Integrators who build end-of-line packing cells need a palletizing robot arm with a straight vertical lift. It takes cartons and sacks from a conveyor and stacks them on pallets standing round it. They buy it without a control cabinet, set it on their own plinth and fit their own gripper, so floor, tool and supply connections must match what they already use. The cells run two shifts a day in dry halls with cardboard dust, mostly under low roofs. A power cut must never let the load fall. We expect to sell 200 a year. Integrators compare prices closely, so the works cost should stay under €20,000.

| Need | Target or limit |
|---|---|
| Payload, gripper included | 65 kg over the whole working area |
| Working radius | 950 mm or less, to 2,100 mm or more |
| Tool flange above floor | 650 mm or less, to 2,650 mm or more |
| Swing about the base | ±150°, 100°/s |
| Lift speed | 600 mm/s |
| Tool turn | ±270°, 250°/s |
| Rate | 8 cycles/min with 120° of swing and 700 mm of lift, 16 h a day |
| Repeatability | ±0.5 mm |
| Headroom, everything moving included | 4,200 mm |
| Plinth, connectors included | 850 × 850 mm; four M20 anchors on a 560 mm square |
| Mass | 850 kg |
| Supply | 3 × 400 V, 7.82 kVA |
| Protection | IP40 |
| Tool interface | ISO 9409-1-100-6-M8, 24 V signals, air at 6 bar |

**Design reasoning**

**What the loads come to**

65 kg weighs 638 N. I make the full reach 2,334 mm, so that at the required 2,100 mm the arm is still bent by 53° and radial moves don't need a racing joint. The payload then tilts the base by 638 × 2.334 = 1.49 kN·m. At 117°/s (2.04 rad/s) it also pulls outward with 65 × 2.04² × 2.334 = 631 N, up to 2.67 m above the swivel's seat: another 1.7 kN·m. I estimate that the arm adds as much again, and a lift acceleration of 2 m/s² some 0.6 kN·m. That makes about 7 kN·m.

**Where the swing goes**

One choice is a fixed column with the swivel on the carriage. With a column 305 mm wide and an arm 110 mm wide, ±150° would need the swivel axis at least 374 mm ahead of the column, and the load would bend the column in every direction. I put the swivel under the column instead. The arm then loads the column mainly from the front, and the heaviest drive doesn't ride on the lift.

For radius, a horizontal slide would need 1,150 mm of travel and a beam that sticks out behind or telescopes. Two links of 1,390 and 944 mm need neither. Folded to 145°, they bring the tool in to 821 mm. All three rotary axes are vertical, so only the lift works against gravity.

**Lifting without a screw**

A 40 mm ball screw with a 34 mm core, about 2.5 m between bearings, whirls near 1,000 rpm. At 600 mm/s it turns at 1,800 rpm with a 20 mm lead, and with a 40 mm lead at 900 rpm, too near the whirl. A belt puts the load on a part that can tear between brake and carriage. I take a module 3 rack with a 28-tooth pinion, a 20:1 planetary gearbox and a 2.5 kW motor: 150 rpm × π × 84 mm = 660 mm/s.

The carriage, arm and load come to an estimated 240 kg, or 2.4 kN. The drive gives 7.96 × 20 × 0.9 / 0.042 = 3.4 kN continuously and 7.5 kN at its peak. The motor's 18 N·m brake holds 18 × 20 / 0.042 = 8.6 kN, so I leave out a counterweight. Two size 30 rails, 230 mm apart, carry four blocks 370 mm apart in height. The swivel's peak torque loads a block with 3,450 / 0.23 / 2 = 7.5 kN.

**A column that resists twisting**

An open channel of this size would twist by more than a tenth of a radian under 3,450 N·m, even welded fast at its foot. A closed 304.8 × 254 × 6.35 mm box section in S355 encloses 73,800 mm². With the carriage at the top it lets the tool swing about 2.2 mm at peak torque, provided that it stays square. Five welded diaphragms see to that. Standard box section needs no tooling, which suits the cost limit better than a cast column.

The flange is screwed down on a Ø460 circle, so tilt crowds into the tube's four corners. A fillet alone would leave an open root there through millions of cycles. The tube's foot is therefore bevelled to a 1.5 mm land and welded through. Rail and rack strips are machined after welding. Seven laminated shims under the flange peel in steps of 0.05 mm, which moves the column's lean by 0.05 × 2,400 / 460 = 0.26 mm over the stroke.

**Turning it, with cables up the middle**

Cables on the swivel's axis only twist, so the reducer is hollow and its motor stands aside. A 20-tooth pinion meshing directly with the 88-tooth centre gear would put the motor's shaft 162 mm from the axis, where a motor 180 mm square would run into the column. A 50-tooth idler moves it out to 312 mm. The ratio is 34.86 × 88 / 20 = 153, which gives 117°/s at 3,000 rpm. The reducer is rated for 8.82 kN·m of tilt against my 7.

For the required rate I allow 1.54 s for 120°. Started and stopped smoothly, that peaks at 6 × 2.09 / 1.54² = 5.3 rad/s². The payload at 2,100 mm has 287 kg·m², and I estimate 320 for the rest. That needs 3.2 kN·m of the 3.45 available: the tightest drive.

**Elbow and wrist**

The elbow needs 65 × 0.944² = 58 kg·m² turned for the payload alone. A 1.5 kW motor through 105:1 gives 400 N·m, 1,029 at its peak, and 171°/s. Payload tilt there is 0.6 kN·m. With the link's own weight, the outward pull and the lift's acceleration I estimate 1.3, against 1.66 allowed. The wrist's 750 W motor through 81:1 gives 115 N·m and 296°/s.

The inner link carries everything beyond it on a beam 110 mm wide, so it is ductile iron. The outer link is A356 aluminium, because mass there counts against three drives.

**Making 200 a year**

Base, links and turret are sand castings: their hollow shapes would take many welds, and die-casting tools wouldn't pay back. Most flat pieces are laser-cut. The carriage plate and motor neck are milled from aluminium. Drum, posts and washers are turned. The swivel's gears are finish-hobbed in heat-treated 42CrMo4 and then nitrided, which saves grinding their teeth. Lift and elbow motors share one frame size. Motors, reducers, gearbox, rails, rack, bellows and cable chain are bought.

**When it runs past its range**

Swivel and elbow each have a soft steel tang that meets a cast lug 2 to 2.5° past the range, bends and is then replaced. The lift has a switch at each end, then pairs of polyurethane buffers 26 to 27 mm past the stroke.

**Cables, assembly and service**

Leads rise through the swivel into the column, cross to the carriage in a chain and loop under the elbow. The chain's electrical leads end in couplings or at the lift motor's plugs, so they can be changed alone. A 6 mm air hose follows them to the outer link.

Reducer, gears, turret and plate go onto the base first. The column follows with its rails and rack, then carriage, lift drive, inner link and outer link. The harness goes in last, through hand holes in the column's rear; their covers and the terminal board's follow. Two backup cells, each behind its own diode, sit behind a hatch in the base and can be changed one at a time.

**Check against the brief**

- Payload: to be tested at full reach. The lift suffices: 240 × (9.81 + 2) = 2.8 kN of 3.4. The swivel's margin rests on an estimate. The elbow's torque while the base swings, and how far the load's centre may lie from the wrist's axis, have to be worked out.
- Radius: met, 821 to 2,334 mm.
- Flange height: met, 576 to 2,976 mm above the base's feet, which allows a plinth up to 74 mm high.
- Swing: met, ±170° and 117°/s.
- Lift speed: met, 660 mm/s.
- Tool turn: met, ±360° and 296°/s.
- Rate and duty: to be tested. Swivel torque has under a tenth in hand at its peak. With the full load both ways, its effective value over a 7.5 s cycle would be 3.2 / √3 × √(2 × 1.54 / 7.5) = 1.18 kN·m against 1.15 rated. But the arm returns with the gripper alone: if that weighs 25 kg, the value is about 1.0. Motor heating needs a long run.
- Repeatability: to be tested. Backlash in the swivel's gears accounts for ±0.06 mm. An arc-minute of lost motion, usual in such reducers, adds ±0.34 at the swivel and ±0.14 at the elbow: 0.54 in all. What limit to order them to must be settled.
- Headroom: met. The oil pump's lever is highest, at 3,726 mm, or about 3,770 with the buffers squeezed.
- Plinth: met, 742 × 674 mm with sockets; anchors on the 560 mm square. The users' plugs have the remaining 108 mm if the base stands off centre, but only 20 if its anchors are centred: buyers must say where theirs stand.
- Mass: met. The pieces add up to 751 kg, and I estimate 13 for cables, grease and oil: 764. The rated mass is 770 kg, as lifting gear is chosen by it; the first machine has to be weighed to confirm it.
- Supply: voltage met; power to be tested. The motors' rated outputs add up to 7.75 kW, so with losses all four can't run at full power together. The cycle's highest draw has to be worked out, and buyers asked whether their plugs fit the 16 B and 10 B sockets.
- IP40: to be tested. The terminal board on the outer link would lie bare, so a cover stands over it, and two screws free it for the users. Their 6 mm hose and cable fill its two 6 mm grommets; an unused one needs a plug. The base's feet would leave a 4 mm gap. A 6 mm foam strip inside them, squeezed to 4, closes it on a plinth whose top has no opening there.
- Tool interface: met, six M8 on Ø100 with a Ø63 recess and an 8 mm pin hole; 24 V terminals and the 6 bar air union are on the outer link.
- Load held in a power cut: missed. The motor's brake holds 8.6 kN against 2.4, but everything hangs on one brake, gearbox and pinion. A second, spring-set brake that grips a rail must therefore hold the carriage by itself; it adds cost. Its force, its release and its place on the carriage have to be worked out.
- Works cost: not costed; prices, rail brake included, have yet to be added up against €20,000. Standard sections, sand castings, swivel gears with unground teeth and the shared motor frame serve it.

Other trade-offs: the manual limits lift acceleration to 2 m/s² in the user's controller, as the drive's full force would overload the swivel's and the elbow's bearings. The motor's brake grips harder still, so both lift brakes must be sized and timed to stop a lowering carriage within the tilt ratings of both joints. The bending stops are reckoned, not tested. The swivel has no adjustable stop or limit switch, and the wrist has software limits only. A hard stop for a narrower cell is therefore missed: bolt-on lugs on the base, as strong as the cast one, must keep the arm inside its guards. A crash brings up to 2.2 kJ, which the tang takes within 10° at a radius of 245 mm, or 43 mm: 2,200 / 0.043 = 51 kN on average. Where the base's 11 mm wall can bear that has to be worked out.

**Open points**

Not yet in the model below:
- Holding up release: rail brake, size of the motor's brake, swivel lugs.

design.py (build123d, millimetres) builds the pieces and their assembly, and ends with product, the parts list, where each made piece names the folder of its shop programs. Its other words: bodies: what moves as one, the first standing still; joins: how the copies of a body hold; joints: a tree, each at 0 in the pose drawn; stops: copies that meet at the end of a range; loops: pins that close a linkage; couples: gears, screws, belts and cables; cables: drawn only; order: each copy with the way it comes from, and how far; show: about six seconds of the product at work; stands: false if it is held, hung or bolted down; mounted: what a wall, door or bench holds; limp: a chain's hinge; slings: cloth or cord fast to two bodies; yearly: how many are made in a year; spec: the ratings, loads, sizes and flows of such a product; drives: what moves each axis; tools: tool points with their payload. Part 1 of 5:

FILE: design.py
"""Column palletizer, 65 kg: a swivel, a lift, an elbow and a wrist, all vertical."""

import math
from collections import defaultdict, namedtuple

from build123d import *


# ---------------------------------------------------------------- axes
REACH, ELBOW_REACH = 2334, 1390
FOREARM = REACH - ELBOW_REACH
SWIVEL_RANGE, ELBOW_RANGE, WRIST_RANGE = 170, 145, 360
LIFT_DOWN, LIFT_UP = 1167, 1233
TO_SWITCH, TO_BUFFER = 6, 26  # the lift's overrun at each end of its stroke
PAYLOAD = 65

# ---------------------------------------------------------------- shop standards
DRAFT = 1.5
LEAD_IN, EDGE = 1, 0.3
FIT = 0.02  # a hole that grips a dowel or a bearing is so much under size, one that slides over it so much over
# Where two close fits locate a piece, the second is a diamond pin. It is relieved toward the first, so it sets the angle and leaves their distance 0.1 of room each way
DIAMOND_PINS, DIAMOND_LAND, DIAMOND_FLANK = {(6, 16): 7, (8, 20): 11, (10, 20): 11, (10, 35): 17}, 0.2, 30  # diameter and length: the pressed shank; a land over the diameter; degrees
PITCH = {3: 0.5, 4: 0.7, 5: 0.8, 6: 1, 8: 1.25, 10: 1.5, 12: 1.75, 16: 2, 20: 2.5, 36: 1.5}
TAP_DRILL = {3: 2.5, 4: 3.3, 5: 4.2, 6: 5, 8: 6.8, 10: 8.5, 12: 10.2, 16: 14, 20: 17.5, 36: 34.5}
CLEAR = {3: 3.4, 4: 4.5, 5: 5.5, 6: 6.6, 8: 9, 10: 11, 12: 13.5, 16: 17.5, 20: 22}
CAP_HEAD = {3: (5.5, 2.5), 4: (7, 3), 5: (8.5, 4), 6: (10, 5), 8: (13, 6), 10: (16, 8), 12: (18, 10), 16: (24, 14), 20: (30, 17)}  # ISO 4762: head, key
BUTTON_HEAD = {3: (5.7, 1.65, 2), 4: (7.6, 2.2, 2.5), 5: (9.5, 2.75, 3), 6: (10.5, 3.3, 4), 8: (14, 4.4, 5), 10: (17.5, 5.5, 6)}  # ISO 7380: head, height, key
SINK = {4: 8, 5: 10, 6: 11, 8: 14, 10: 18, 12: 20, 16: 26}
KEY = {16: (5, 5, 3), 24: (8, 7, 4), 35: (10, 8, 5), 40: (12, 8, 5)}  # DIN 6885: width, height, depth in the shaft
BEARINGS = {"6004": (20, 28.2, 42, 12), "6816": (80, 87, 100, 10)}  # bore, inner ring, outside, width
SUPPORT_WASHER, WASHER_THICK = {20: 28}, 2  # DIN 988: bore, outside
SEAL_WASHER, SEAL_WASHER_THICK = {5: (5.7, 9), 8: (8.7, 13)}, 1  # bonded seals for M5 and M8: bore, outside
PLUG, PLUG_PITCH, PLUG_LONG, GREASE_WAY, GREASE_HOSE = 10, 1, 8, 7, 6  # taper plugs DIN 906 M10 x 1, the thread of a grease nipple
CORD, GROOVE_WIDE, GROOVE_DEEP = 2, 2.7, 1.5  # O-rings
UP, DOWN, RIGHT, LEFT, BACK, FORTH = (0, 0, 1), (0, 0, -1), (1, 0, 0), (-1, 0, 0), (0, 1, 0), (0, -1, 0)
ON_BASE = (Align.CENTER, Align.CENTER, Align.MIN)

# A family of holes: their mouths, and the way into the piece. kind: drill, tap, ream, sink (flat floor), seat (bored, with a lead-in).
# fine: the pitch of a thread that isn't coarse; cone: the diameter of a countersink.
Holes = namedtuple("Holes", "name kind d depth spots way through fine cone", defaults=(DOWN, False, None, None))


def thread_pitch(h):
    return h.fine or PITCH[h.d]


def tap_drill(h):
    return h.d - h.fine if h.fine else TAP_DRILL[h.d]


def ring(pcd, count, start=0, x=0, y=0):
    """Points on a pitch circle."""
    turns = [math.radians(start + 360 * k / count) for k in range(count)]
    return [(x + pcd / 2 * math.cos(t), y + pcd / 2 * math.sin(t)) for t in turns]


def grid(xs, ys):
    return [(x, y) for x in xs for y in ys]


def both(v, about=0):
    return (about - v, about + v)


def level(points, z):
    return [(x, y, z) for x, y in points]


def seat(bearing, floats=0):
    """The diameter and the depth of a bearing's seat: tight, or sliding and so much deeper where the bearing floats."""
    return BEARINGS[bearing][2] + (FIT if floats else -FIT), BEARINGS[bearing][3] + floats


def ream_drill(d):
    return round(d) - (0.2 if d < 13 else 0.5)


def port(hub, angle, z, x=0):
    """The mouth of a radial hole in a hub, and the way in."""
    (u, v), = ring(2, 1, angle)
    return [(x + u * hub / 2, v * hub / 2, z)], (-u, -v, 0)


def grease_port(name, wall, spots, way):
    """A plug's blind thread, and the narrower way from it into the grease room."""
    return [Holes(name + " way", "drill", GREASE_WAY, wall, spots, way, True), Holes(name, "tap", PLUG, PLUG_LONG + 3, spots, way, fine=PLUG_PITCH)]


def zero_mark(hub, z, x=0):
    """A drilled dimple on the far side; where two stand over each other, their joint is at zero."""
    return Holes("zero mark", "drill", 3, 2, *port(hub, 90, z, x))


def counterbored(name, m, points, top, thickness, sunk, way=DOWN):
    """Clearance holes for socket screws, and the counterbores for their heads."""
    return [Holes(name, "drill", CLEAR[m], thickness, level(points, top), way, True), Holes(name + " heads", "sink", SINK[m], sunk, level(points, top), way)]


# ---------------------------------------------------------------- bought drives
# frame, body, corner notch, flange, body length, cap, length, pilot, bolt circle, bolt, shaft, shaft length, the thread in its end; power and encoder sockets (height, diameter, tip)
Servo = namedtuple("Servo", "frame body notch flange long cap length pilot pcd bolt shaft out draw power signal")
SERVO_180 = Servo(180, 172, 59, 20, 268, 110, 325, 114.3, 200, 12, 35, 79, 8, (190, 44, 146), (296, 34, 96))
SERVO_142 = Servo(142, 140, 48, 14, 179, 100, 235, 130, 165, 10, 24, 50, 8, (108, 42, 130), (204, 36, 92))
SERVO_90 = Servo(90, 88, 28, 10, 167, 76, 190, 80, 100, 6, 16, 35, 5, (104, 16, 64), (148, 14, 61))
# The small motor's sockets are angled, and its plugs hang down beside it: y, diameter, length
ANGLED_PLUGS = ((-13, 21, 42), (14, 16, 36))
DRAW_DEEP = 20
PILOT_HIGH = 3.5
MOTOR_SEAL = (40, 55, 8)  # DIN 3760; the swivel's motor stands open to the gears' grease, and is bought with this seal in its front shield
SEAM, RATING_PLATE = 0.8, (48, 30, 0.8)  # the grooves where a motor's end shields meet its body; the plate behind its power socket

# Cycloidal reducers of the RV sizes, output face on z = 0
# output, body, flange, its bolt circle, bolts, bolt; case from, flange from and to, case to, height; main bearing bore, outside, width; carrier bolt circle, bolts, bolt; centre bore
Reducer = namedtuple("Reducer", "output body flange pcd count bolt z_case z_flange z_seat z_top height bearing out_pcd out_count out_bolt bore")
RV_200C = Reducer(260, 340, 394, 364, 16, 10, 27, 68, 90, 100, 110, (250, 300, 20), 200, 9, 16, 112)
RV_42N = Reducer(118, 130, 159, 145, 16, 6, 8, 18, 38, 52, 66, (110, 123, 10), 90, 9, 10, 24)
RV_25N = Reducer(96, 110, 133, 123, 16, 5, 8, 32, 50, 60, 64, (92, 104, 10), 80, 6, 8, 18)
SWIVEL_RATIO, ELBOW_RATIO, WRIST_RATIO, GEARBOX_RATIO = 34.86, 105, 81, 20


def carrier_screws(r, turn=0):
    return ring(r.out_pcd, r.out_count, turn)


def carrier_dowel(r, turn=0):
    return ring(r.out_pcd, 1, turn + 180 / r.out_count)


# ---------------------------------------------------------------- gears
MODULE, BACKLASH, GEAR_WIDTH = 3, 0.06, 24
Z_MOTOR, Z_IDLER, Z_CENTRE, Z_RACK = 20, 50, 88, 28
GEAR_ROOM, GEAR_GAP = 30, 3
IDLER_WIDTH, IDLER_LAND = 26, 36
PIN_END, PIN_END_LONG, PIN_COLLAR, PIN_TIGHT, PIN_PLAY, IDLER_PLAY = 16, 11, 26, 0.04, 0.02, 0.2
PIN_COLLAR_HIGH = GEAR_ROOM - IDLER_WIDTH - WASHER_THICK - IDLER_PLAY


def centres(*teeth):
    """The distance from the first gear of a straight train to its last."""
    return sum(MODULE * (a + b) / 2 for a, b in zip(teeth, teeth[1:]))


def tip(teeth):
    return MODULE * (teeth + 2)


# ---------------------------------------------------------------- base
FOOT, FOOT_THICK, FOOT_PAD, PAD_HIGH, FOOT_CORNER = 674, 25, 130, 4, 8
FOOT_HOLLOW_X, FOOT_HOLLOW_Y = 28, 75
FOOT_SEAL, FOOT_SEAL_OUT = 6, (296.5, 233)  # a foam strip between the base's hollow and its feet: width; radius and half breadth of its outside
ANCHOR_PITCH, ANCHOR_HOLE = 560, 24  # M20 floor anchors
CONE_LOW, CONE_HIGH, CONE_TOP, SHOULDER_TOP, NECK, BASE_TOP = 604, 456, 246, 262, 410, 281
BASE_WALL = 11
FLAT_Y = 238
LUG_X, LUG_WIDE, LUG_TOP, LUG_Y, LUG_HOLES = 86, 44, 148, 257, (52, 122)  # transport pads; they run down to the foot
BOX_X, BOX_WIDE, BOX_TOP = 372, 200, 200
WINDOW_WIDE, WINDOW_HIGH, WINDOW_Z, WINDOW_FRAME = 156, 132, 106, 18
WELL, WELL_FLOOR, DECK_UNDER, CARRIER_Z = 348, 222, 192, 215
SLEEVE_OUT, SLEEVE_BORE, SLEEVE_COLLAR, COLLAR_HIGH, SLEEVE_LONG = 70, 63.5, 75, 6, 200
# Split clamps hold the harness on the swivel's axis. Each squeezes a slit rubber insert with a hole for each lead, whose collar also lines the hole that the clamp stands on
CLAMP, CLAMP_BORE, CLAMP_HIGH, CLAMP_EAR, CLAMP_SCREWS = 64, 50, 24, 8, grid(both(41), (0,))
CLAMP_SLIT, CLAMP_LUG, CLAMP_LUG_AT = 1, (20, 12), 33
INSERT_COLLAR, INSERT_BEAD, INSERT_GRIP = 6, (54, 6), 0.4  # its holes are so much under their leads, and it is so much over its bore
GREASE_AT = (0, -50)  # grease goes in under the reducer and out beside the gears
NAME_WIDE, NAME_HIGH, NAME_Z, NAME_THICK = 96, 82, 152, 0.91
NAME_SCREWS = grid(both(43), both(36))
PANEL_WIDE, PANEL_HIGH, PANEL_THICK = 192, 172, 4.76
PANEL_SCREWS = grid(both(87), (-74, 0, 74))
# Bulkhead housings of the sizes 16 B and 10 B, lying one over the other: place, cut-out, flange, screw pitches, body length
Socket = namedtuple("Socket", "at cut flange pitches long")
POWER_SOCKET, SIGNAL_SOCKET = Socket((8, 38), (82, 35), (113, 43), (103, 32), 92), Socket((18, -38), (62, 35), (93, 43), (83, 32), 72)
AIR_AT, NIPPLE_AT, EARTH_AT = (-64, -48), (-64, -14), (-10, 0)
BASE_EARTH = (BOX_X - 50, BOX_WIDE / 2 - BASE_WALL, WINDOW_Z + 34)  # inside the box
BOARD_THICK, BOARD_CORNER, BOARD_HOLE, STANDOFF = 1.6, 2, 3.2, 4.2
# The encoders' cells lie behind a hatch of their own in the base's far side
HATCH, HATCH_THICK, HATCH_Z, HATCH_WAY, HATCH_SCREWS = 114, 2.28, 120, 86, grid(both(50), both(50))
BATTERY_BOARD, BATTERY_SCREWS, BATTERY_PLUG, BATTERY_STANDOFF = (76, 76), grid(both(34), both(34)), (0, -30), 10
HOLDER_YS, HOLDER_PINS, HOLDER_PEGS, PEG_HOLE = (20, 1), 51.99, ((-23.245, 5.995), (23.235, -5.995)), 2.64  # two AA holders
# The swivel's stop: a steel tang on the turret meets a lug on the base 2 degrees past the range. In a crash it bends, and is replaced
# Full speed and load bring 1.7 kJ, and 2.2 kJ with the drive pushing at its peak: the tang stops that within 10 degrees, and would take 3.6 kJ before it slipped over the lug.
STOP_ANGLE, STOP_RADIUS, STOP_Z, STOP_LUG, STOP_LUG_OUT, STOP_LUG_TOP = 60, 232, 362, 34, 254, 276
# thickness, head, the tongue's width at its neck and its tip, its length and that of its straight end, screws
Tang = namedtuple("Tang", "thick head neck tip long straight bolt screws")
SWIVEL_TANG = Tang(25.4, (158, 42), 44, 20, 94, 32, 20, grid(both(58), (0,)))
STOP_PAD = (12, 20, 6)  # polyurethane, on both sides of a tang's tip

NAME_FACE = Location((0, -FLAT_Y, 0)) * Rot(90 - DRAFT, 0, 0) * Pos(0, NAME_Z, 0)
HATCH_FACE = Location((0, FLAT_Y, 0)) * Rot(0, 0, 180) * Rot(90 - DRAFT, 0, 0) * Pos(0, HATCH_Z, 0)
PANEL_FACE = Plane((BOX_X, 0, WINDOW_Z), x_dir=BACK, z_dir=RIGHT).location


def on(face, points, z=0):
    """Points of a face, in the coordinates that the face lies in."""
    return [tuple((face * Pos(x, y, z)).position) for x, y in points]


def into(face):
    return tuple(-Plane(face).z_dir)


BASE_HOLES = [
    Holes("anchor holes", "drill", ANCHOR_HOLE, FOOT_THICK, level(grid(both(ANCHOR_PITCH / 2), both(ANCHOR_PITCH / 2)), FOOT_THICK), DOWN, True),
    Holes("carrier seat", "seat", RV_200C.output, WELL_FLOOR - CARRIER_Z, [(0, 0, WELL_FLOOR)]),
    Holes("cable way", "sink", SLEEVE_BORE, CARRIER_Z - DECK_UNDER, [(0, 0, CARRIER_Z)], DOWN, True),
    Holes("sleeve seat", "seat", SLEEVE_COLLAR, COLLAR_HIGH, [(0, 0, CARRIER_Z)]),
    Holes("carrier screws", "tap", RV_200C.out_bolt, CARRIER_Z - DECK_UNDER, level(carrier_screws(RV_200C), CARRIER_Z), DOWN, True),
    Holes("carrier dowel", "ream", 10 - FIT, 12, level(carrier_dowel(RV_200C), CARRIER_Z)),
    *grease_port("grease inlet", CARRIER_Z - DECK_UNDER, level([GREASE_AT], DECK_UNDER), UP),
    Holes("clamp screws", "tap", 6, 11, level(CLAMP_SCREWS, DECK_UNDER), UP),
    Holes("hatch screws", "tap", 4, 7, on(HATCH_FACE, HATCH_SCREWS), into(HATCH_FACE)),
    Holes("earth screw", "tap", 4, BASE_WALL + 1, [(BASE_EARTH[0], BOX_WIDE / 2 + 1, BASE_EARTH[2])], FORTH, True),
    zero_mark(NECK + 1, BASE_TOP - 7),
    Holes("panel screws", "tap", 5, 10, on(PANEL_FACE, PANEL_SCREWS), LEFT),
    Holes("name plate screws", "tap", 3, 6, on(NAME_FACE, NAME_SCREWS), into(NAME_FACE)),
    Holes("transport holes", "tap", 12, 18, [(x, -LUG_Y, z) for x, z in grid(both(LUG_X), LUG_HOLES)], BACK),
    Holes("far transport holes", "tap", 12, 18, [(x, LUG_Y, z) for x, z in grid(both(LUG_X), LUG_HOLES)], FORTH),
]


def socket_screws(s, x=0, y=0):
    return grid(both(s.pitches[0] / 2, x), both(s.pitches[1] / 2, y))


PANEL_HOLES = [
    Holes("socket screws", "tap", 4, PANEL_THICK, level([p for s in (POWER_SOCKET, SIGNAL_SOCKET) for p in socket_screws(s, *s.at)], PANEL_THICK), DOWN, True),
    Holes("earth screw", "tap", 4, PANEL_THICK, level([EARTH_AT], PANEL_THICK), DOWN, True),
]
HATCH_HOLES = [Holes("standoffs", "drill", STANDOFF, HATCH_THICK, level(BATTERY_SCREWS, HATCH_THICK), DOWN, True)]
AIR_HOLE = 12.4

# ---------------------------------------------------------------- turret
TURRET_Z = CARRIER_Z + RV_200C.z_seat
TURRET, TURRET_HIGH, TURRET_BORE = 400, 80, 310
CASE_PLAY = 0.25  # the reducer's seat is too large to bore to H7, and is milled
TAIL_X, TAIL_WIDE, TAIL_CORNER = 406, 186, 8
TAIL_WALL, TAIL_END_WALL, TAIL_POCKET, TAIL_DEEP_POCKET, TAIL_DEEP_X = 13, 28, 30, 38, 270
PLATE, PLATE_THICK = 490, 18.5
PLATE_Z = TURRET_Z + TURRET_HIGH
IDLER_X, MOTOR_X = centres(Z_CENTRE, Z_IDLER), centres(Z_CENTRE, Z_IDLER, Z_MOTOR)
TURRET_SCREWS = ring(RV_200C.pcd, RV_200C.count, 180 / RV_200C.count)[1:-1]
TAIL_SCREWS = grid((388,), both(74))
PLATE_PIN = ring(RV_200C.pcd, 1, 180)  # the idler's pin locates the plate, and this one, across the axis from it, clocks it
SLEEVE_SEAL = (SLEEVE_OUT, 90, 7)
BEARING_FLOAT, BALL_PLAY = 1, 0.05  # the reducer locates its input, so the outer ring of the bearing over the centre gear slides, with this room above it
NECK_ROUND, NECK_HIGH, NECK_FLANGE, NECK_BORE, NECK_SPIGOT, NECK_PCD = 128, 65, 18, 72, 82, 98
SPIGOT_HIGH, SPIGOT_PLAY = 5, 0.04
FLANGE, FLANGE_THICK, FLANGE_FLAT, FLANGE_BORE = 512, 18.5, 240, 84  # its bore's edge keeps the sleeve's seal down
PLATE_TOP = PLATE_Z + PLATE_THICK
# The column's flange is faced before it is welded. It stands on a laminated shim at each screw; these are peeled to take up what welding leaves, and to set the rails plumb
SHIM, SHIM_THICK = 40, 1
FLANGE_Z = PLATE_TOP + SHIM_THICK
FLANGE_SCREWS, FLANGE_DOWELS = ring(460, 8)[1:], ring(460, 2, 80)
SUNK_SCREWS, SUNK_HEAD, COUNTERSINK = [FLANGE_SCREWS[2], FLANGE_SCREWS[4]], 33.6, 34  # under the bellows' corners
HEADED_SCREWS = [p for p in FLANGE_SCREWS if p not in SUNK_SCREWS]
CENTRE_BORE, CENTRE_PCD, CENTRE_DISH, CENTRE_WEB = 90, 112, 228, 12
SWIVEL_HUB, SWIVEL_PINION_LONG, SWIVEL_KEY = 50, 95, 40
GEAR_Z = PLATE_Z - GEAR_ROOM + GEAR_GAP
SWIVEL_SOCKET = GEAR_Z + SWIVEL_PINION_LONG - (PLATE_TOP + NECK_HIGH - SERVO_180.out)
SWIVEL_KEYWAY = SWIVEL_KEY + 8
STOP_FACE = Rot(0, 0, STOP_ANGLE) * Plane((STOP_RADIUS, 0, STOP_Z - TURRET_Z), x_dir=BACK, z_dir=RIGHT).location
STOP_BOSS_Z = STOP_Z - TURRET_Z - SWIVEL_TANG.head[1] / 2 - 4

TURRET_HOLES = [
    Holes("gear room", "sink", TURRET_BORE, TURRET_HIGH, [(0, 0, TURRET_HIGH)], DOWN, True),
    Holes("idler room", "sink", tip(Z_IDLER) + 6, GEAR_ROOM, [(IDLER_X, 0, TURRET_HIGH)]),
    Holes("pinion room", "sink", tip(Z_MOTOR) + 6, GEAR_ROOM, [(MOTOR_X, 0, TURRET_HIGH)]),
    Holes("idler pin", "ream", PIN_END, PIN_END_LONG + 1, [(IDLER_X, 0, TURRET_HIGH - GEAR_ROOM)]),
    Holes("case screws", "drill", CLEAR[RV_200C.bolt], TURRET_HIGH, level(TURRET_SCREWS, TURRET_HIGH), DOWN, True),
    Holes("tail screws", "tap", 8, 18, level(TAIL_SCREWS, TURRET_HIGH)),
    Holes("plate dowel", "ream", 8 - FIT, 12, level(PLATE_PIN, TURRET_HIGH)),
    Holes("case seat", "seat", RV_200C.body + CASE_PLAY, RV_200C.z_top - RV_200C.z_seat + 2, [(0, 0, 0)], UP),
    *grease_port("level plug", 46, *port(TURRET, 112.5, 65)),
    Holes("stop screws", "tap", SWIVEL_TANG.bolt, 34, on(STOP_FACE, SWIVEL_TANG.screws), into(STOP_FACE)),
    zero_mark(TURRET - 2, 7),
]
PLATE_HOLES = [
    Holes("seal seat", "seat", SLEEVE_SEAL[1], PLATE_THICK, [(0, 0, PLATE_THICK)], DOWN, True),
    Holes("bearing seat", "seat", *seat("6816", BEARING_FLOAT), [(0, 0, 0)], UP),
    Holes("neck seat", "seat", NECK_SPIGOT, PLATE_THICK, [(MOTOR_X, 0, PLATE_THICK)], DOWN, True),
    *counterbored("case screws", RV_200C.bolt, TURRET_SCREWS, PLATE_THICK, PLATE_THICK, 11),
    *counterbored("tail screws", 8, TAIL_SCREWS, PLATE_THICK, PLATE_THICK, 9),
    Holes("neck screws", "tap", 8, PLATE_THICK, level(ring(NECK_PCD, 4, 45, MOTOR_X), PLATE_THICK), DOWN, True),
    Holes("column screws", "tap", 16, PLATE_THICK, level(FLANGE_SCREWS, PLATE_THICK), DOWN, True),
    Holes("column dowels", "ream", 10 - FIT, PLATE_THICK, level(FLANGE_DOWELS, PLATE_THICK), DOWN, True),
    Holes("turret dowel", "ream", 8 + FIT, 12, level(PLATE_PIN, 0), UP),
    Holes("idler pin", "ream", PIN_END, PIN_END_LONG + 1, [(IDLER_X, 0, 0)], UP),
]
NECK_HOLES = [
    Holes("pinion way", "sink", NECK_BORE, NECK_HIGH + SPIGOT_HIGH, [(0, 0, NECK_HIGH)], DOWN, True),
    Holes("motor seat", "seat", SERVO_180.pilot, SPIGOT_HIGH, [(0, 0, NECK_HIGH)]),
    *counterbored("neck screws", 8, ring(NECK_PCD, 4, 45), NECK_HIGH - SPIGOT_HIGH, NECK_HIGH - SPIGOT_HIGH, 9),
    Holes("motor screws", "tap", SERVO_180.bolt, NECK_FLANGE, level(ring(SERVO_180.pcd, 4, 45), NECK_HIGH), DOWN, True),
]
CENTRE_HOLES = [
    Holes("screws", "drill", CLEAR[8], CENTRE_WEB, level(ring(CENTRE_PCD, 6), CENTRE_WEB), DOWN, True),
    Holes("lightening holes", "drill", 25, CENTRE_WEB, level(ring(180, 6, 30), CENTRE_WEB), DOWN, True),
]
SWIVEL_PINION_HOLES = [Holes("keyway run-out", "drill", 12, 9, [(SWIVEL_HUB / 2, 0, SWIVEL_PINION_LONG - SWIVEL_KEYWAY - 3)], LEFT, True)]

# ---------------------------------------------------------------- column
TUBE_DEEP, TUBE_WIDE, TUBE_WALL, TUBE_CORNER = 254, 304.8, 6.35, 15.875  # 12 x 10 x 1/4 inch box section
TUBE_FRONT, TUBE_SIDE = -101.6, TUBE_WIDE / 2
TUBE_BACK = TUBE_FRONT + TUBE_DEEP
TUBE_MIDDLE = TUBE_FRONT + TUBE_DEEP / 2
TUBE_Z, TUBE_TOP = FLANGE_Z + FLANGE_THICK, 3654
# The tube's foot is bevelled down to a land and welded through its whole wall. A fillet of 4.5 caps the groove, and its toes are ground smooth round the four corners
FOOT_LAND = 1.5
FOOT_BEVEL = TUBE_WALL - FOOT_LAND
GUSSET_HIGH, GUSSET_FOOT, GUSSET_TIP, GUSSET_THICK, GUSSET_X = 740, 75, 13, 12.7, (-76, 108)
# Diaphragms keep the section square under the swivel's torque. Each is a pan with two tabs to a wall, and slides in with play for the tube's tolerance, clear of its seam and corners.
# A tapping screw through each plug hole in the wall sets its height and draws that tab out to the wall; tab by tab the screw is taken out and the hole welded full from outside
DIAPHRAGM_Z, DIAPHRAGM_THICK, DIAPHRAGM_GAP, DIAPHRAGM_CORNER = (940, 1400, 1860, 2450, 3050), 4.76, 2.5, 10
DIAPHRAGM_WAYS, DIAPHRAGM_WAY = grid((TUBE_MIDDLE,), both(82)), 64
TAB_WIDE, TAB_HIGH, TAB_BEND, TAB_ROOT, TAB_LEAN, TAB_PILOT = 50, 45, 7, 3, 4.2, 5.5
PLUG_WELD, PLUG_WELD_Z = 16, 32
# each wall: the way that it faces, its inside from the tube's middle, and its tabs from its own middle
TUBE_WALLS = [(0, TUBE_DEEP / 2 - TUBE_WALL, 84), (90, TUBE_SIDE - TUBE_WALL, 60), (180, TUBE_DEEP / 2 - TUBE_WALL, 84), (270, TUBE_SIDE - TUBE_WALL, 60)]
HAND_HOLE, HAND_HOLE_OVER, HAND_COVER, HAND_COVER_THICK, HAND_COVER_SCREWS = 101.5, 90, 140, 1.52, ring(122, 3, 90)
# Two bellows close the column's front, over and under the carriage. Their folds are drawn as shallow ridges on their outside
BELLOWS_FRONT, BELLOWS_BACK, BELLOWS_SIDE, FOLDS, FOLD_DEEP, RIDGE, FABRIC = -188, -123, 188, 56, 28, 1.5, 1
# An angle, stitch-welded to each front corner of the tube, closes the side behind the bellows. Every fold has a stiffener that hooks round it
TRACK_DEEP, TRACK_WIDE, TRACK_WALL, TRACK_PLAY, TRACK_SIDE_PLAY, HOOK, STIFFENER = 31.75, 25.4, 3.175, 1.5, 3, 8, 1
TRACK_X = BELLOWS_BACK + TRACK_PLAY
TRACK_Y = TUBE_SIDE - TUBE_CORNER + math.sqrt(TUBE_CORNER**2 - (TUBE_FRONT + TUBE_CORNER - TRACK_X - TRACK_DEEP) ** 2)
HOOK_X = TRACK_X + TRACK_WALL + TRACK_PLAY
FRAME_THICK, FRAME_OVER, FRAME_LIP, FRAME_NOTCH, FRAME_SCREWS = 2.28, 3, -206, (70, 130), grid((-198,), (-140, 0, 140))
END_THICK, END_NOSE, END_NOSE_WIDE, END_WAY = 12.7, -156, 200, 100  # it closes the tube and takes the upper buffers
CAP_Z, CAP_THICK, CAP_INSET, CAP_SCREWS = TUBE_TOP + END_THICK, 4.76, 3, grid(both(90, TUBE_MIDDLE), both(110))
TRACK_LONG = CAP_Z - 1 - TUBE_Z
EYE_Z, LOW_EYE_Z, EYE_BOSS, EYE_BOSS_LONG, EYE_THREAD = 2484, 1234, 50.8, 32, 20  # the lower bosses take eye bolts only while the column is carried lying
EXIT_AT, REAR_AT, EXIT_HOLE = (108, 2196), (100, 1130), 50  # a motor's plug passes them
# The chain's leads end in couplings, which lie in two cradles: over the third hand hole, and between two windows of the inner link
# Power, feedback and the tool's signals have three sizes of coupling, and each axis has its key at an angle of its own: a plug mates only with its own lead.
Coupling = namedtuple("Coupling", "kind nut barrel grams key", defaults=(0,))
POWER_COUPLING = Coupling("M17 in-line power coupling, plug and socket, 3 + earth + brake pair, 630 V 20 A", 24, 21, 90)
ENCODER_COUPLING = Coupling("M15 shielded in-line feedback coupling, plug and socket, 12 poles, 63 V", 19, 16, 50)
COUPLINGS = {f"{axis} {lead}": c._replace(key=key) for axis, key in (("lift", 0), ("elbow", 80), ("wrist", 120)) for lead, c in (("power", POWER_COUPLING), ("encoder", ENCODER_COUPLING))}
COUPLINGS["tool"] = Coupling("M12 in-line coupling, plug and socket, A-coded, 8 poles, 30 V 2 A", 15, 12, 30)
COUPLING_LONG, COUPLING_GRIP = 90, 23.5
CRADLE_Z, CRADLE_X, CRADLE_PITCH, CRADLE_FOOT, CRADLE_THICK = 2040, 740, 26, 14, 20
CRADLE_SCREWS = both(CRADLE_PITCH)
RAIL_Y, RAIL_Z, RAIL_LONG, RAIL_PITCH, RAIL_END, RAIL_WIDE, RAIL_HIGH = 115, 540, 3000, 80, 20, 28, 26  # size 30 profile rail
RAIL_SCREWS = [(0, v) for v in range(RAIL_END, RAIL_LONG, RAIL_PITCH)]
# Seats and datum shoulders of rails and rack are cut in the welded column. Each strip is two lengths, as the mill travels 1626
STRIP_WIDE, STRIP_THICK, SHOULDER, STRIP_LONG = 38.1, 12, 4, RAIL_LONG // 2 + RAIL_END
STRIP_Z, STRIP_FACE = RAIL_Z - RAIL_END, TUBE_FRONT - STRIP_THICK
BLOCK_WIDE, BLOCK_LONG, BLOCK_STEEL, BLOCK_HIGH, BLOCK_SCREWS = 60, 97.4, 70, 45, grid(both(20), both(20))
RACK_SIZE, RACK_PITCH_HIGH, RACK_TEETH, RACK_BELOW = 29, 26, 270, 131  # module 3, 29 x 29; the teeth below the pinion as it stands
RACK_STEP, RACK_BACK = math.pi * MODULE, MODULE * Z_RACK / 2 + RACK_PITCH_HIGH
RACK_LONG = RACK_TEETH * RACK_STEP
RACK_SCREW_HIGH, RACK_SCREW_END, RACK_SCREW_PITCH = 9, 64, 127
RACK_SCREWS = range(RACK_SCREW_END, int(RACK_LONG), RACK_SCREW_PITCH)
RACK_STRIP_WIDE, RACK_STRIP_THICK, RACK_STRIP_LONG, RACK_SEAT = 25.4, 18, 10 * RACK_SCREW_PITCH, 19
RACK_X = TUBE_FRONT - RACK_STRIP_THICK
STRIKER_U, STRIKER_WIDE, STRIKER_HIGH, STRIKER_DEEP, STRIKER_SCREWS = -22, 112, 28.575, 47.625, both(32)  # steel, between the rails
POST_AT, POST_FLATS, POST_STUD, BUFFER, BUFFER_HIGH = grid((-131,), both(30, -STRIKER_U)), 31.75, 12, 44, 38
SWITCH, SWITCH_PITCH, SWITCH_LONG, SWITCH_GAP, SWITCH_NUT = 18, 1, 50, 3, (24, 4)  # barrel switches in the front wall sense a striker's back

# ---------------------------------------------------------------- carriage: u to the right, v up, w forward, from the foot of the guide blocks' seat
CARRIAGE_X, CARRIAGE_FRONT, CARRIAGE_Z = STRIP_FACE - BLOCK_HIGH, -210, 1765
CARRIAGE_U, CARRIAGE_HIGH, CARRIAGE_THICK = (-172, 200), 480, CARRIAGE_X - CARRIAGE_FRONT
BLOCK_V = (55, 425)
# On its back a land gives the blocks on the rack's side their datum edge and the strikers their abutment; a hollow between the seats takes the oil lines
LAND_U, HOLLOW_V, HOLLOW_DEEP = (STRIKER_U - STRIKER_WIDE / 2, RAIL_Y - BLOCK_WIDE / 2), both(140, CARRIAGE_HIGH / 2), 10
STRIKER_V = (STRIKER_HIGH / 2, CARRIAGE_HIGH - STRIKER_HIGH / 2)
POST_LONG = CARRIAGE_Z - LIFT_DOWN - TO_BUFFER - BUFFER_HIGH - TUBE_Z
SWITCH_PAST = TO_SWITCH + SWITCH / 2  # the overrun is counted to the rim of a switch's face
SWITCH_Z = (CARRIAGE_Z - LIFT_DOWN - SWITCH_PAST, CARRIAGE_Z + CARRIAGE_HIGH + LIFT_UP + SWITCH_PAST)
SKIRT_THICK, SKIRT_W, SKIRT_SCREWS = 1.52, (CARRIAGE_X - BELLOWS_BACK, CARRIAGE_THICK - 2), grid((36, 240, 444), (26,))
SKIRT_LIP, SKIRT_LIP_WALL, SKIRT_LIP_LONG = 25.4, 3.175, CARRIAGE_HIGH - 2  # an angle inside each skirt's rear edge runs in front of the bellows' guide
SKIRT_LIP_SCREWS = grid((*both(13, 21), *both(13, CARRIAGE_HIGH - 21)), (SKIRT_W[0] + 14,))
# The gearbox's plate swings on a dowel over the pinion, and a jack screw under it sets the mesh.
DRIVE_AT, PIVOT_AT, PINION_WAY = (0, 78), (0, 160), 96
RACK_Z = CARRIAGE_Z + DRIVE_AT[1] - RACK_BELOW * RACK_STEP
MOUNT_WIDE, MOUNT_V, MOUNT_THICK, MOUNT_SCREWS, MOUNT_HOLE = 330, (4, 172), 12.4, grid(both(150), (22, 82, 142)), 13.5
JACK_U, JACK_WIDE, JACK_W, JACK_THICK, JACK_SCREWS = 100, 50.8, (34, 68), 12.7, grid(both(18), (42,))
JACK_AT = (0, CARRIAGE_THICK + MOUNT_THICK / 2)
GEARBOX_BODY, GEARBOX_LONG, GEARBOX_WAIST, GEARBOX_PILOT, GEARBOX_PILOT_LONG, GEARBOX_PCD = 142, 172, (58, 76), 130, 12, 165
GEARBOX_SHAFT, GEARBOX_OUT, GEARBOX_SHOULDER, GEARBOX_KEY, GEARBOX_SCREW = 40, 97, 17, 70, 12
PINION_WIDE, PINION_LONG, PINION_HUB, PINION_RECESS = 30, 86.5, 62, 54
END_WASHER, END_WASHER_THICK = 50.8, 6
OIL_LINE, OIL_WINDOW, OIL_WINDOW_AT, OIL_WINDOW_CORNER = 4, (48, 30), (-59.5, 426), 9
PUMP_AT, PUMP_SCREWS = (152, 440), grid(both(36), (-16, 22))
DISTRIBUTOR_AT, DISTRIBUTOR_SCREWS = (-68, 466), grid(both(60), (0,))
OUTLETS = [(-42.5 + 17 * k, -14) for k in range(6)]

# ---------------------------------------------------------------- cable chain and its brackets
CHAIN_WIDE, CHAIN_HIGH, CHAIN_RADIUS, CHAIN_WALL, CHAIN_BAR, CHAIN_PIN = 104, 64, 125, 9, 12, 14
CHAIN_X, CHAIN_Y, CHAIN_Z, CHAIN_TOP = -104, -305, 1158, 2041
REAR_LINKS, BEND_LINKS, FRONT_LINKS = 13, 6, 12
CHAIN_BEND = 180 / BEND_LINKS
CHAIN_PITCH = 2 * CHAIN_RADIUS * math.sin(math.radians(CHAIN_BEND / 2))
BRACKET_THICK, BRACKET_BEND, RELIEF = 4.76, 7, 16
FIXED_X, FIXED_TOP, FIXED_HIGH, FIXED_OUT = 70, 2246, 182, 366
FIXED_FOOT, FIXED_FOOT_HIGH, FIXED_SLANT, FIXED_LIP = 50, 62, 45, (66, 42)
FIXED_SCREWS = [(FIXED_X - 34, FIXED_TOP - v) for v in (12, 50)]
FIXED_WINDOW, FIXED_WINDOW_AT = (66, 50), (-228, 2196)
FIXED_LINK_SCREWS = grid(both(32, CHAIN_Y), both(8, 2102))
MOVING_X = CHAIN_X - CHAIN_RADIUS - CHAIN_HIGH / 2
MOVING_TOP, MOVING_HIGH, MOVING_IN, MOVING_OUT = 2112, 142, 128, 369
GUIDE_WIDE, GUIDE_LONG = 124, 536
MOVING_SCREWS, MOVING_SPACER = grid((-146, -182), (2036, 1996)), 18
MOVING_WINDOW, MOVING_WINDOW_AT = (92, 40), (-192, 2080)
MOVING_LINK_SCREWS = grid(both(32, CHAIN_Y), both(8, 2020))
MOVING_SPACER_LONG = CARRIAGE_FRONT - MOVING_X
WINDOW_CORNER = 8

# ---------------------------------------------------------------- inner link: from the elbow's axis at the hub's underside, x toward the carriage
INNER_Z, LINK_WIDE, LINK_EDGE, LINK_BLEND = 1976, 110, 6, 25
INNER_LONG = ELBOW_REACH + CARRIAGE_FRONT
INNER_HUB, INNER_HUB_HIGH, INNER_UNDER, INNER_TOP, INNER_WALL = 186, 190, 18, 187, 8
INNER_KNEE, ROOT_UNDER, ROOT_WIDE, ROOT_THICK, ROOT_LUG = 915, -32, 244, 24, (48, 238)
INNER_WINDOWS, INNER_WINDOW, INNER_SILL = (380, 636, 892), 160, 77
RIB, INNER_RIBS, INNER_RIB_LONG, ROOT_RIB_LONG = 14, (60, 144), 262, 190
FLANGE_ROOT_SCREWS, LUG_SCREW, LUG_SEAT_Z, ROOT_DOWELS = grid(both(100), (-10, 102, 170)), (0, 215), 204, grid(both(100), (26,))
ROOT_SCREWS = [*FLANGE_ROOT_SCREWS, LUG_SCREW]
ROOT_SEAT, ROOT_PAD, ROOT_PAD_CORNER = 21, 40, 8
GLAND_AT, GLAND_BOSS, GLAND_Y = (1095, 102), 56, 59
OUTLET_X, OUTLET_PLATE, OUTLET_THICK, OUTLET_SCREWS, OUTLET_WAY = 310, 76, 4.76, grid(both(30), both(30)), 40
GROMMET_X, GROMMET_HOLE = 196, 32
ELBOW_ROOM, ELBOW_THROAT, ELBOW_ROOM_Z = 152, 122, (72, 164)
ELBOW_LEVEL = 140  # the grease stands up to a level plug in the far side, with 0.5 l of air over it
JOINT_GAP, CARRIER_SUNK = 2, 4
ELBOW_OUT_Z = -JOINT_GAP - CARRIER_SUNK
ELBOW_SEAT = ELBOW_OUT_Z + RV_42N.z_seat
ADAPTER, ADAPTER_THICK, ADAPTER_CORNER, ADAPTER_SPIGOT, ADAPTER_PCD = 146, 26, 4, 80, 108
ELBOW_SEAL, WRIST_SEAL = (40, 55, 8), (28, 42, 7)  # DIN 3760
SKIM = 1.5  # what a seat takes off a cast face
# The elbow's stop: a steel tang under the inner link meets a lug on the outer link's back. At full speed and load it bends, and is replaced
ELBOW_TANG = Tang(12.7, (90, 76), 30, 28, 72, 23, 10, grid(both(32), both(24)))
ELBOW_STOP, ELBOW_STOP_X, ELBOW_STOP_Z, ELBOW_LUG, ELBOW_LUG_TOP = ELBOW_RANGE + 2.5, 210, 16, (96, 114), 15
ELBOW_STOP_FACE = Plane((ELBOW_STOP_X, 0, ELBOW_STOP_Z), x_dir=BACK, z_dir=DOWN).location

INNER_HOLES = [
    Holes("reducer recess", "sink", RV_42N.flange + 2, ELBOW_SEAT, [(0, 0, 0)], UP),
    Holes("reducer seat", "seat", RV_42N.body, RV_42N.height - RV_42N.z_seat + 2, [(0, 0, ELBOW_SEAT)], UP),
    Holes("reducer screws", "tap", RV_42N.bolt, 17, level(ring(RV_42N.pcd, RV_42N.count, 180 / RV_42N.count), ELBOW_SEAT), UP),
    Holes("outlet way", "sink", OUTLET_WAY, INNER_WALL + 2, [(OUTLET_X, 0, INNER_UNDER + SKIM)], UP, True),
    Holes("outlet screws", "tap", 4, INNER_WALL + 2, level([(OUTLET_X + u, v) for u, v in OUTLET_SCREWS], INNER_UNDER + SKIM), UP, True),
    Holes("adapter seat", "seat", ADAPTER_SPIGOT, INNER_HUB_HIGH - ELBOW_ROOM_Z[1], [(0, 0, INNER_HUB_HIGH)], DOWN, True),
    Holes("adapter screws", "tap", 8, 16, level(ring(ADAPTER_PCD, 4), INNER_HUB_HIGH)),
    Holes("grommet seat", "sink", GROMMET_HOLE + 12, SKIM, [(GROMMET_X, 0, INNER_TOP)]),
    Holes("grommet hole", "sink", GROMMET_HOLE, INNER_WALL + 2, [(GROMMET_X, 0, INNER_TOP)], DOWN, True),
    Holes("root screws", "drill", CLEAR[12], ROOT_THICK, [(INNER_LONG, y, z) for y, z in ROOT_SCREWS], LEFT, True),
    Holes("root dowels", "ream", 10 + FIT, ROOT_THICK, [(INNER_LONG, y, z) for y, z in ROOT_DOWELS], LEFT, True),
    Holes("gland thread", "tap", 36, GLAND_Y - LINK_WIDE / 2 + INNER_WALL, [(GLAND_AT[0], -GLAND_Y, GLAND_AT[1])], BACK, True),
    Holes("stop screws", "tap", ELBOW_TANG.bolt, INNER_UNDER + INNER_WALL + 1 - ELBOW_STOP_Z, on(ELBOW_STOP_FACE, ELBOW_TANG.screws), UP, True),
    *counterbored("cradle screws", 6, grid((CRADLE_X,), CRADLE_SCREWS), INNER_UNDER, INNER_WALL + 1, SKIM, UP),
    *grease_port("vent plug", 56, *port(INNER_HUB, -70, 175)),
    *grease_port("level plug", (INNER_HUB - ELBOW_ROOM) / 2 + 2, *port(INNER_HUB, 120, ELBOW_LEVEL)),
    zero_mark(INNER_HUB, 7),
]
ADAPTER_HOLES = [
    Holes("shaft way", "sink", ELBOW_SEAL[0] + 6, ADAPTER_THICK + SPIGOT_HIGH, [(0, 0, ADAPTER_THICK)], DOWN, True),
    Holes("motor seat", "seat", SERVO_142.pilot, SPIGOT_HIGH, [(0, 0, ADAPTER_THICK)]),
    Holes("seal seat", "seat", ELBOW_SEAL[1], ELBOW_SEAL[2] + 8, [(0, 0, ADAPTER_THICK - SPIGOT_HIGH)]),
    *counterbored("hub screws", 8, ring(ADAPTER_PCD, 4), ADAPTER_THICK - SPIGOT_HIGH, ADAPTER_THICK - SPIGOT_HIGH, 9),
    Holes("motor screws", "tap", SERVO_142.bolt, ADAPTER_THICK, level(ring(SERVO_142.pcd, 4, 45), ADAPTER_THICK), DOWN, True),
]
OUTLET_HOLES = [Holes("outlet thread", "tap", 36, OUTLET_THICK, [(0, 0, OUTLET_THICK)], DOWN, True)]

# ---------------------------------------------------------------- outer link: from the elbow's axis at the hub's top
OUTER_Z = INNER_Z - JOINT_GAP
OUTER_HUB, OUTER_HUB_HIGH, OUTER_WALL = 172, 152, 7
OUTER_UNDER, OUTER_WAIST, OUTER_WAIST_X, OUTER_CROWN, OUTER_SWEEP = -149, -34, (-440, -672), -3, 500
WRIST_HUB, WRIST_TOP, WRIST_UNDER = 164, 0, -164
OUTER_WINDOWS, OUTER_WINDOW, OUTER_SILL = (-229, -383, -537, -691), 96, -111
OUTER_RIB, ELBOW_RIBS, ELBOW_RIB_LONG, WRIST_RIBS, WRIST_RIB_LONG = 12, (-40, -123), 160, (-59, -129), 190
OUTER_OUTLET_X = -181
DECK, HUB_ROOM, HUB_COVER, HUB_COVER_THICK, HUB_COVER_PCD, HUB_COVER_SUNK = 28, 128, 158, 1.52, 144, 4
DECK_SEAT, WASHER_SEAT = DECK - 2, 22
WRIST_ROOM, WRIST_MOTOR_Z, WRIST_FLOOR, WRIST_THROAT = 140, -95, -122, 98
DRUM_HIGH, DRUM_BORE, DRUM_FLOOR, DRUM_SUNK, DRUM_EDGE = 65, 140, 28, 3, 2
DRUM_Z = WRIST_UNDER - JOINT_GAP - DRUM_HIGH
WRIST_OUT_Z = DRUM_Z + DRUM_FLOOR - DRUM_SUNK
WRIST_SEAT = WRIST_OUT_Z + RV_25N.z_seat
TOOL_PCD, TOOL_RECESS, TOOL_RECESS_DEEP = 100, 63, 6  # ISO 9409-1-100-6-M8
DRUM_TURN = 15  # the drum's screws stand between the tool's
SUMP, SUMP_DEEP = 25, 14  # under each of the two reducers, where its grease goes in
TERMINAL_X, TERMINAL_PLATE, TERMINAL_THICK, TERMINAL_SCREWS = -618, (92, 64), 2.28, grid(both(40), both(26))
TERMINAL_BOARD, TERMINAL_AT, TERMINAL_BOARD_SCREWS = (48, 46), (-10, 0), grid(both(20), both(19))
TERMINAL_LEAD, TERMINAL_AIR, TERMINAL_WAY, LEAD_HOLE = (28, -11), (28, 10), (24, 46), 12
TERMINAL_Z = OUTER_WAIST - SKIM
# A cover closes the terminal board in. Two of the plate's four screws are pillars that carry it; its grommets pass the user's hose and cable
PILLAR, PILLAR_FLATS, PILLAR_STUD, COVER_WALL, COVER_LEAD = 25, 7, 8, 1.5, (-32, 0)
PILLAR_HOLE = Holes("cover screw", "tap", 4, 9, [(0, 0, PILLAR)])
TERMINAL_COVER_HOLES = [
    Holes("screws", "drill", CLEAR[4], COVER_WALL, level(TERMINAL_SCREWS[::3], PILLAR + COVER_WALL), DOWN, True),
    Holes("grommets", "drill", LEAD_HOLE, COVER_WALL, level([TERMINAL_AIR, COVER_LEAD], PILLAR + COVER_WALL), DOWN, True),
]

OUTER_HOLES = [
    Holes("carrier seat", "seat", RV_42N.output, CARRIER_SUNK, [(0, 0, 0)]),
    Holes("carrier screws", "drill", CLEAR[RV_42N.out_bolt], DECK - CARRIER_SUNK, level(carrier_screws(RV_42N), -CARRIER_SUNK), DOWN, True),
    Holes("carrier dowel", "ream", 8 - FIT, 12, level(carrier_dowel(RV_42N), -CARRIER_SUNK)),
    Holes("sump", "sink", SUMP, SUMP_DEEP, [(0, 0, -CARRIER_SUNK)]),
    *grease_port("grease plug", (OUTER_HUB - SUMP) / 2 + 1, *port(OUTER_HUB, 100, 4 - CARRIER_SUNK - SUMP_DEEP)),
    Holes("motor room", "sink", WRIST_ROOM, WRIST_TOP - WRIST_MOTOR_Z, [(-FOREARM, 0, WRIST_TOP)]),
    Holes("shaft way", "sink", WRIST_SEAL[0] + 6, WRIST_MOTOR_Z - WRIST_FLOOR, [(-FOREARM, 0, WRIST_MOTOR_Z)], DOWN, True),
    Holes("motor seat", "seat", SERVO_90.pilot, SPIGOT_HIGH, [(-FOREARM, 0, WRIST_MOTOR_Z)]),
    Holes("seal seat", "seat", WRIST_SEAL[1], WRIST_SEAL[2] + 8, [(-FOREARM, 0, WRIST_MOTOR_Z - SPIGOT_HIGH)]),
    Holes("motor screws", "tap", SERVO_90.bolt, 14, level(ring(SERVO_90.pcd, 4, 45, -FOREARM), WRIST_MOTOR_Z)),
    Holes("terminal plate screws", "tap", 4, OUTER_WALL + 2, level([(TERMINAL_X + u, v) for u, v in TERMINAL_SCREWS], TERMINAL_Z), DOWN, True),
    Holes("cover recess", "sink", HUB_COVER + 1, HUB_COVER_SUNK, [(0, 0, -OUTER_HUB_HIGH)], UP),
    Holes("cover screws", "tap", 4, 10, level(ring(HUB_COVER_PCD, 4, 45), HUB_COVER_SUNK - OUTER_HUB_HIGH), UP),
    Holes("carrier screw seats", "sink", WASHER_SEAT, DECK - DECK_SEAT + 1, level(carrier_screws(RV_42N), -DECK - 1), UP),
    Holes("reducer recess", "sink", RV_25N.flange + 2, WRIST_SEAT - WRIST_UNDER, [(-FOREARM, 0, WRIST_UNDER)], UP),
    Holes("reducer seat", "seat", RV_25N.body, RV_25N.height - RV_25N.z_seat + 2, [(-FOREARM, 0, WRIST_SEAT)], UP),
    Holes("reducer screws", "tap", RV_25N.bolt, 14, level(ring(RV_25N.pcd, RV_25N.count, 180 / RV_25N.count, -FOREARM), WRIST_SEAT), UP),
    Holes("outlet way", "sink", OUTLET_WAY, OUTER_WALL + 2, [(OUTER_OUTLET_X, 0, OUTER_UNDER + SKIM)], UP, True),
    Holes("outlet screws", "tap", 4, OUTER_WALL + 2, level([(OUTER_OUTLET_X + u, v) for u, v in OUTLET_SCREWS], OUTER_UNDER + SKIM), UP, True),
    Holes("motor room drain", "drill", 20, 16, *port(WRIST_HUB, -75, WRIST_MOTOR_Z + 2, -FOREARM)),
    *grease_port("level plug", 34, *port(WRIST_HUB, 110, WRIST_FLOOR - 8, -FOREARM)),
    zero_mark(OUTER_HUB, -7),
    zero_mark(WRIST_HUB, WRIST_UNDER + 7, -FOREARM),
]
DRUM_HOLES = [
    *counterbored("carrier screws", RV_25N.out_bolt, carrier_screws(RV_25N, DRUM_TURN), 0, DRUM_FLOOR - DRUM_SUNK, 9, UP),
    Holes("tool screws", "tap", 8, 14, level(ring(TOOL_PCD, 6, 30), 0), UP),
    Holes("tool pin", "ream", 8, 10, level(ring(TOOL_PCD, 1), 0), UP),
    Holes("carrier dowel", "ream", 6 - FIT, 8, level(carrier_dowel(RV_25N, DRUM_TURN), DRUM_FLOOR - DRUM_SUNK)),
    *grease_port("grease plug", (WRIST_HUB - SUMP) / 2 + 1, *port(WRIST_HUB, 112, DRUM_FLOOR - DRUM_SUNK - SUMP_DEEP + 4)),
    zero_mark(WRIST_HUB, DRUM_HIGH - 7),
]
TERMINAL_HOLES = [Holes("standoffs", "drill", STANDOFF, TERMINAL_THICK, level([(TERMINAL_AT[0] + u, TERMINAL_AT[1] + v) for u, v in TERMINAL_BOARD_SCREWS], TERMINAL_THICK), DOWN, True)]


# ---------------------------------------------------------------- holes of the column and the carriage
def on_carriage(points):
    """Points given as y and z of the robot, as u and v of the carriage."""
    return [(-y, z - CARRIAGE_Z) for y, z in points]


def around(at, points):
    return [(at[0] + u, at[1] + v) for u, v in points]


def in_wall(points):
    """Points given as x and z of the robot, on the tube's near side."""
    return [(x, -TUBE_SIDE, z - TUBE_Z) for x, z in points]


HAND_HOLE_FACES = [Plane((TUBE_BACK, 0, z + HAND_HOLE_OVER - TUBE_Z), x_dir=BACK, z_dir=RIGHT).location for z in DIAPHRAGM_Z]
WALL_FACES = [(Pos(TUBE_MIDDLE, 0) * Rot(0, 0, turn) * Plane.YZ.offset(inside + TUBE_WALL).location, both(tab)) for turn, inside, tab in TUBE_WALLS]
PLUG_WELD_HEIGHTS = [z - DIAPHRAGM_THICK + PLUG_WELD_Z - TUBE_Z for z in DIAPHRAGM_Z]
PLUG_WELD_HOLES = [Holes("plug welds", "drill", PLUG_WELD, TUBE_WALL, on(face, grid(tabs, PLUG_WELD_HEIGHTS)), into(face), True) for face, tabs in WALL_FACES]
TUBE_HOLES = [
    Holes("harness exit", "drill", EXIT_HOLE, TUBE_WALL, in_wall([EXIT_AT]), BACK, True),
    *PLUG_WELD_HOLES,
    Holes("bracket screws", "tap", 6, TUBE_WALL, in_wall(FIXED_SCREWS), BACK, True),
    Holes("motor cable exit", "drill", EXIT_HOLE, TUBE_WALL, [(TUBE_BACK, REAR_AT[0], REAR_AT[1] - TUBE_Z)], LEFT, True),
    Holes("hand holes", "drill", HAND_HOLE, TUBE_WALL, [tuple(face.position) for face in HAND_HOLE_FACES], LEFT, True),
    Holes("cover screws", "tap", 4, TUBE_WALL, [p for face in HAND_HOLE_FACES for p in on(face, HAND_COVER_SCREWS)], LEFT, True),
    Holes("switches", "tap", SWITCH, TUBE_WALL, [(TUBE_FRONT, -STRIKER_U, z - TUBE_Z) for z in SWITCH_Z], RIGHT, True, SWITCH_PITCH),
    Holes("cradle screws", "drill", CLEAR[6], TUBE_WALL, [(TUBE_BACK, y, CRADLE_Z - TUBE_Z) for y in CRADLE_SCREWS], LEFT, True),
    Holes("zero mark", "drill", 3, 2, [(GUSSET_X[0], TUBE_SIDE, CARRIAGE_Z + CARRIAGE_HIGH - TUBE_Z)], FORTH),  # level with the carriage's top
]
FLANGE_HOLES = [
    Holes("screws", "drill", CLEAR[16], FLANGE_THICK, level(HEADED_SCREWS, FLANGE_THICK), DOWN, True),
    Holes("sunk screws", "drill", CLEAR[16], FLANGE_THICK, level(SUNK_SCREWS, FLANGE_THICK), DOWN, True, cone=COUNTERSINK),
    Holes("dowels", "ream", 10 + FIT, FLANGE_THICK, level(FLANGE_DOWELS, 0), UP, True),
    Holes("buffer posts", "tap", 10, FLANGE_THICK, level(POST_AT, FLANGE_THICK), DOWN, True),
    Holes("frame screws", "tap", 5, 12, level(FRAME_SCREWS, FLANGE_THICK)),
]
DIAPHRAGM_HOLES = [Holes("clamp screws", "tap", 6, DIAPHRAGM_THICK, level(CLAMP_SCREWS, DIAPHRAGM_THICK), DOWN, True)]
STRIP_HOLES = [Holes("rail screws", "tap", 8, STRIP_THICK, level(grid((0,), range(2 * RAIL_END, STRIP_LONG, RAIL_PITCH)), STRIP_THICK), DOWN, True)]
RAIL_HOLES = counterbored("screws", 8, RAIL_SCREWS, RAIL_HIGH, RAIL_HIGH, 12)
RACK_STRIP_HOLES = [Holes("rack screws", "tap", 8, RACK_STRIP_THICK, level(grid((-RACK_SCREW_HIGH,), range(RACK_SCREW_END, RACK_STRIP_LONG, RACK_SCREW_PITCH)), RACK_STRIP_THICK), DOWN, True)]
RACK_HOLES = counterbored("screws", 8, grid((-RACK_SCREW_HIGH,), RACK_SCREWS), RACK_SIZE, RACK_SIZE, 12)
END_HOLES = [
    Holes("buffer posts", "tap", 10, END_THICK, level(POST_AT, END_THICK), DOWN, True),
    Holes("cap screws", "tap", 6, END_THICK, level(CAP_SCREWS, END_THICK), DOWN, True),
]
CAP_HOLES = [Holes("frame screws", "tap", 5, CAP_THICK, level(FRAME_SCREWS, 0), UP, True)]


def in_face(name, kind, d, depth, points):
    return Holes(name, kind, d, depth, level(points, CARRIAGE_THICK))


GEARBOX_SCREWS = ring(GEARBOX_PCD, 4, 45, *DRIVE_AT)
CARRIAGE_HOLES = [
    Holes("pinion way", "sink", PINION_WAY, CARRIAGE_THICK + SHOULDER, level([DRIVE_AT], CARRIAGE_THICK), DOWN, True),
    *counterbored("block screws", 8, [p for at in grid(both(RAIL_Y), BLOCK_V) for p in around(at, BLOCK_SCREWS)], CARRIAGE_THICK, CARRIAGE_THICK, 10),
    in_face("rooms for the gearbox's screws", "sink", 20, 12, GEARBOX_SCREWS),
    in_face("pivot dowel", "ream", 10 - FIT, 24, [PIVOT_AT]),
    in_face("gearbox plate screws", "tap", 10, 23, MOUNT_SCREWS),
    in_face("link screws", "tap", 12, 22, on_carriage([(y, INNER_Z + z) for y, z in ROOT_SCREWS])),
    in_face("link dowels", "ream", 10 - FIT, 18, on_carriage([(y, INNER_Z + z) for y, z in ROOT_DOWELS])),
    in_face("bracket screws", "tap", 8, 17, on_carriage(MOVING_SCREWS)),
    in_face("oiler screws", "tap", 6, 15, around(PUMP_AT, PUMP_SCREWS) + around(DISTRIBUTOR_AT, DISTRIBUTOR_SCREWS)),
    Holes("striker screws", "tap", 12, 28, level(grid([STRIKER_U + u for u in STRIKER_SCREWS], STRIKER_V), 0), UP),
    Holes("jack block screws", "tap", 6, 15, [(JACK_U + u, 0, w) for u, w in JACK_SCREWS], BACK),
    *[Holes(name + " frame screws", "tap", 5, 12, [(-y, v, CARRIAGE_X - x) for x, y in FRAME_SCREWS], way) for name, v, way in (("lower", 0, BACK), ("upper", CARRIAGE_HIGH, FORTH))],
    *[Holes(name + " skirt screws", "tap", 5, 12, [(u, v, w) for v, w in SKIRT_SCREWS], way) for name, u, way in zip(("far", "near"), CARRIAGE_U, (RIGHT, LEFT))],
]
MOUNT_HOLES = [
    Holes("gearbox seat", "seat", GEARBOX_PILOT, MOUNT_THICK, level([DRIVE_AT], MOUNT_THICK), DOWN, True),
    Holes("gearbox screws", "drill", CLEAR[10], MOUNT_THICK, level(GEARBOX_SCREWS, 0), UP, True),
    Holes("screws", "drill", MOUNT_HOLE, MOUNT_THICK, level(MOUNT_SCREWS, MOUNT_THICK), DOWN, True),
    Holes("pivot", "ream", 10 + FIT, MOUNT_THICK, level([PIVOT_AT], MOUNT_THICK), DOWN, True),
]
STRIKER_HOLES = counterbored("screws", 12, grid(STRIKER_SCREWS, (0,)), STRIKER_DEEP, STRIKER_DEEP, 13)
JACK_HOLES = [Holes("screws", "drill", CLEAR[6], JACK_THICK, level(JACK_SCREWS, JACK_THICK), DOWN, True), Holes("jack screw", "tap", 8, JACK_THICK, level([JACK_AT], JACK_THICK), DOWN, True)]


def named(holes, name):
    return next(h for h in holes if h.name == name)
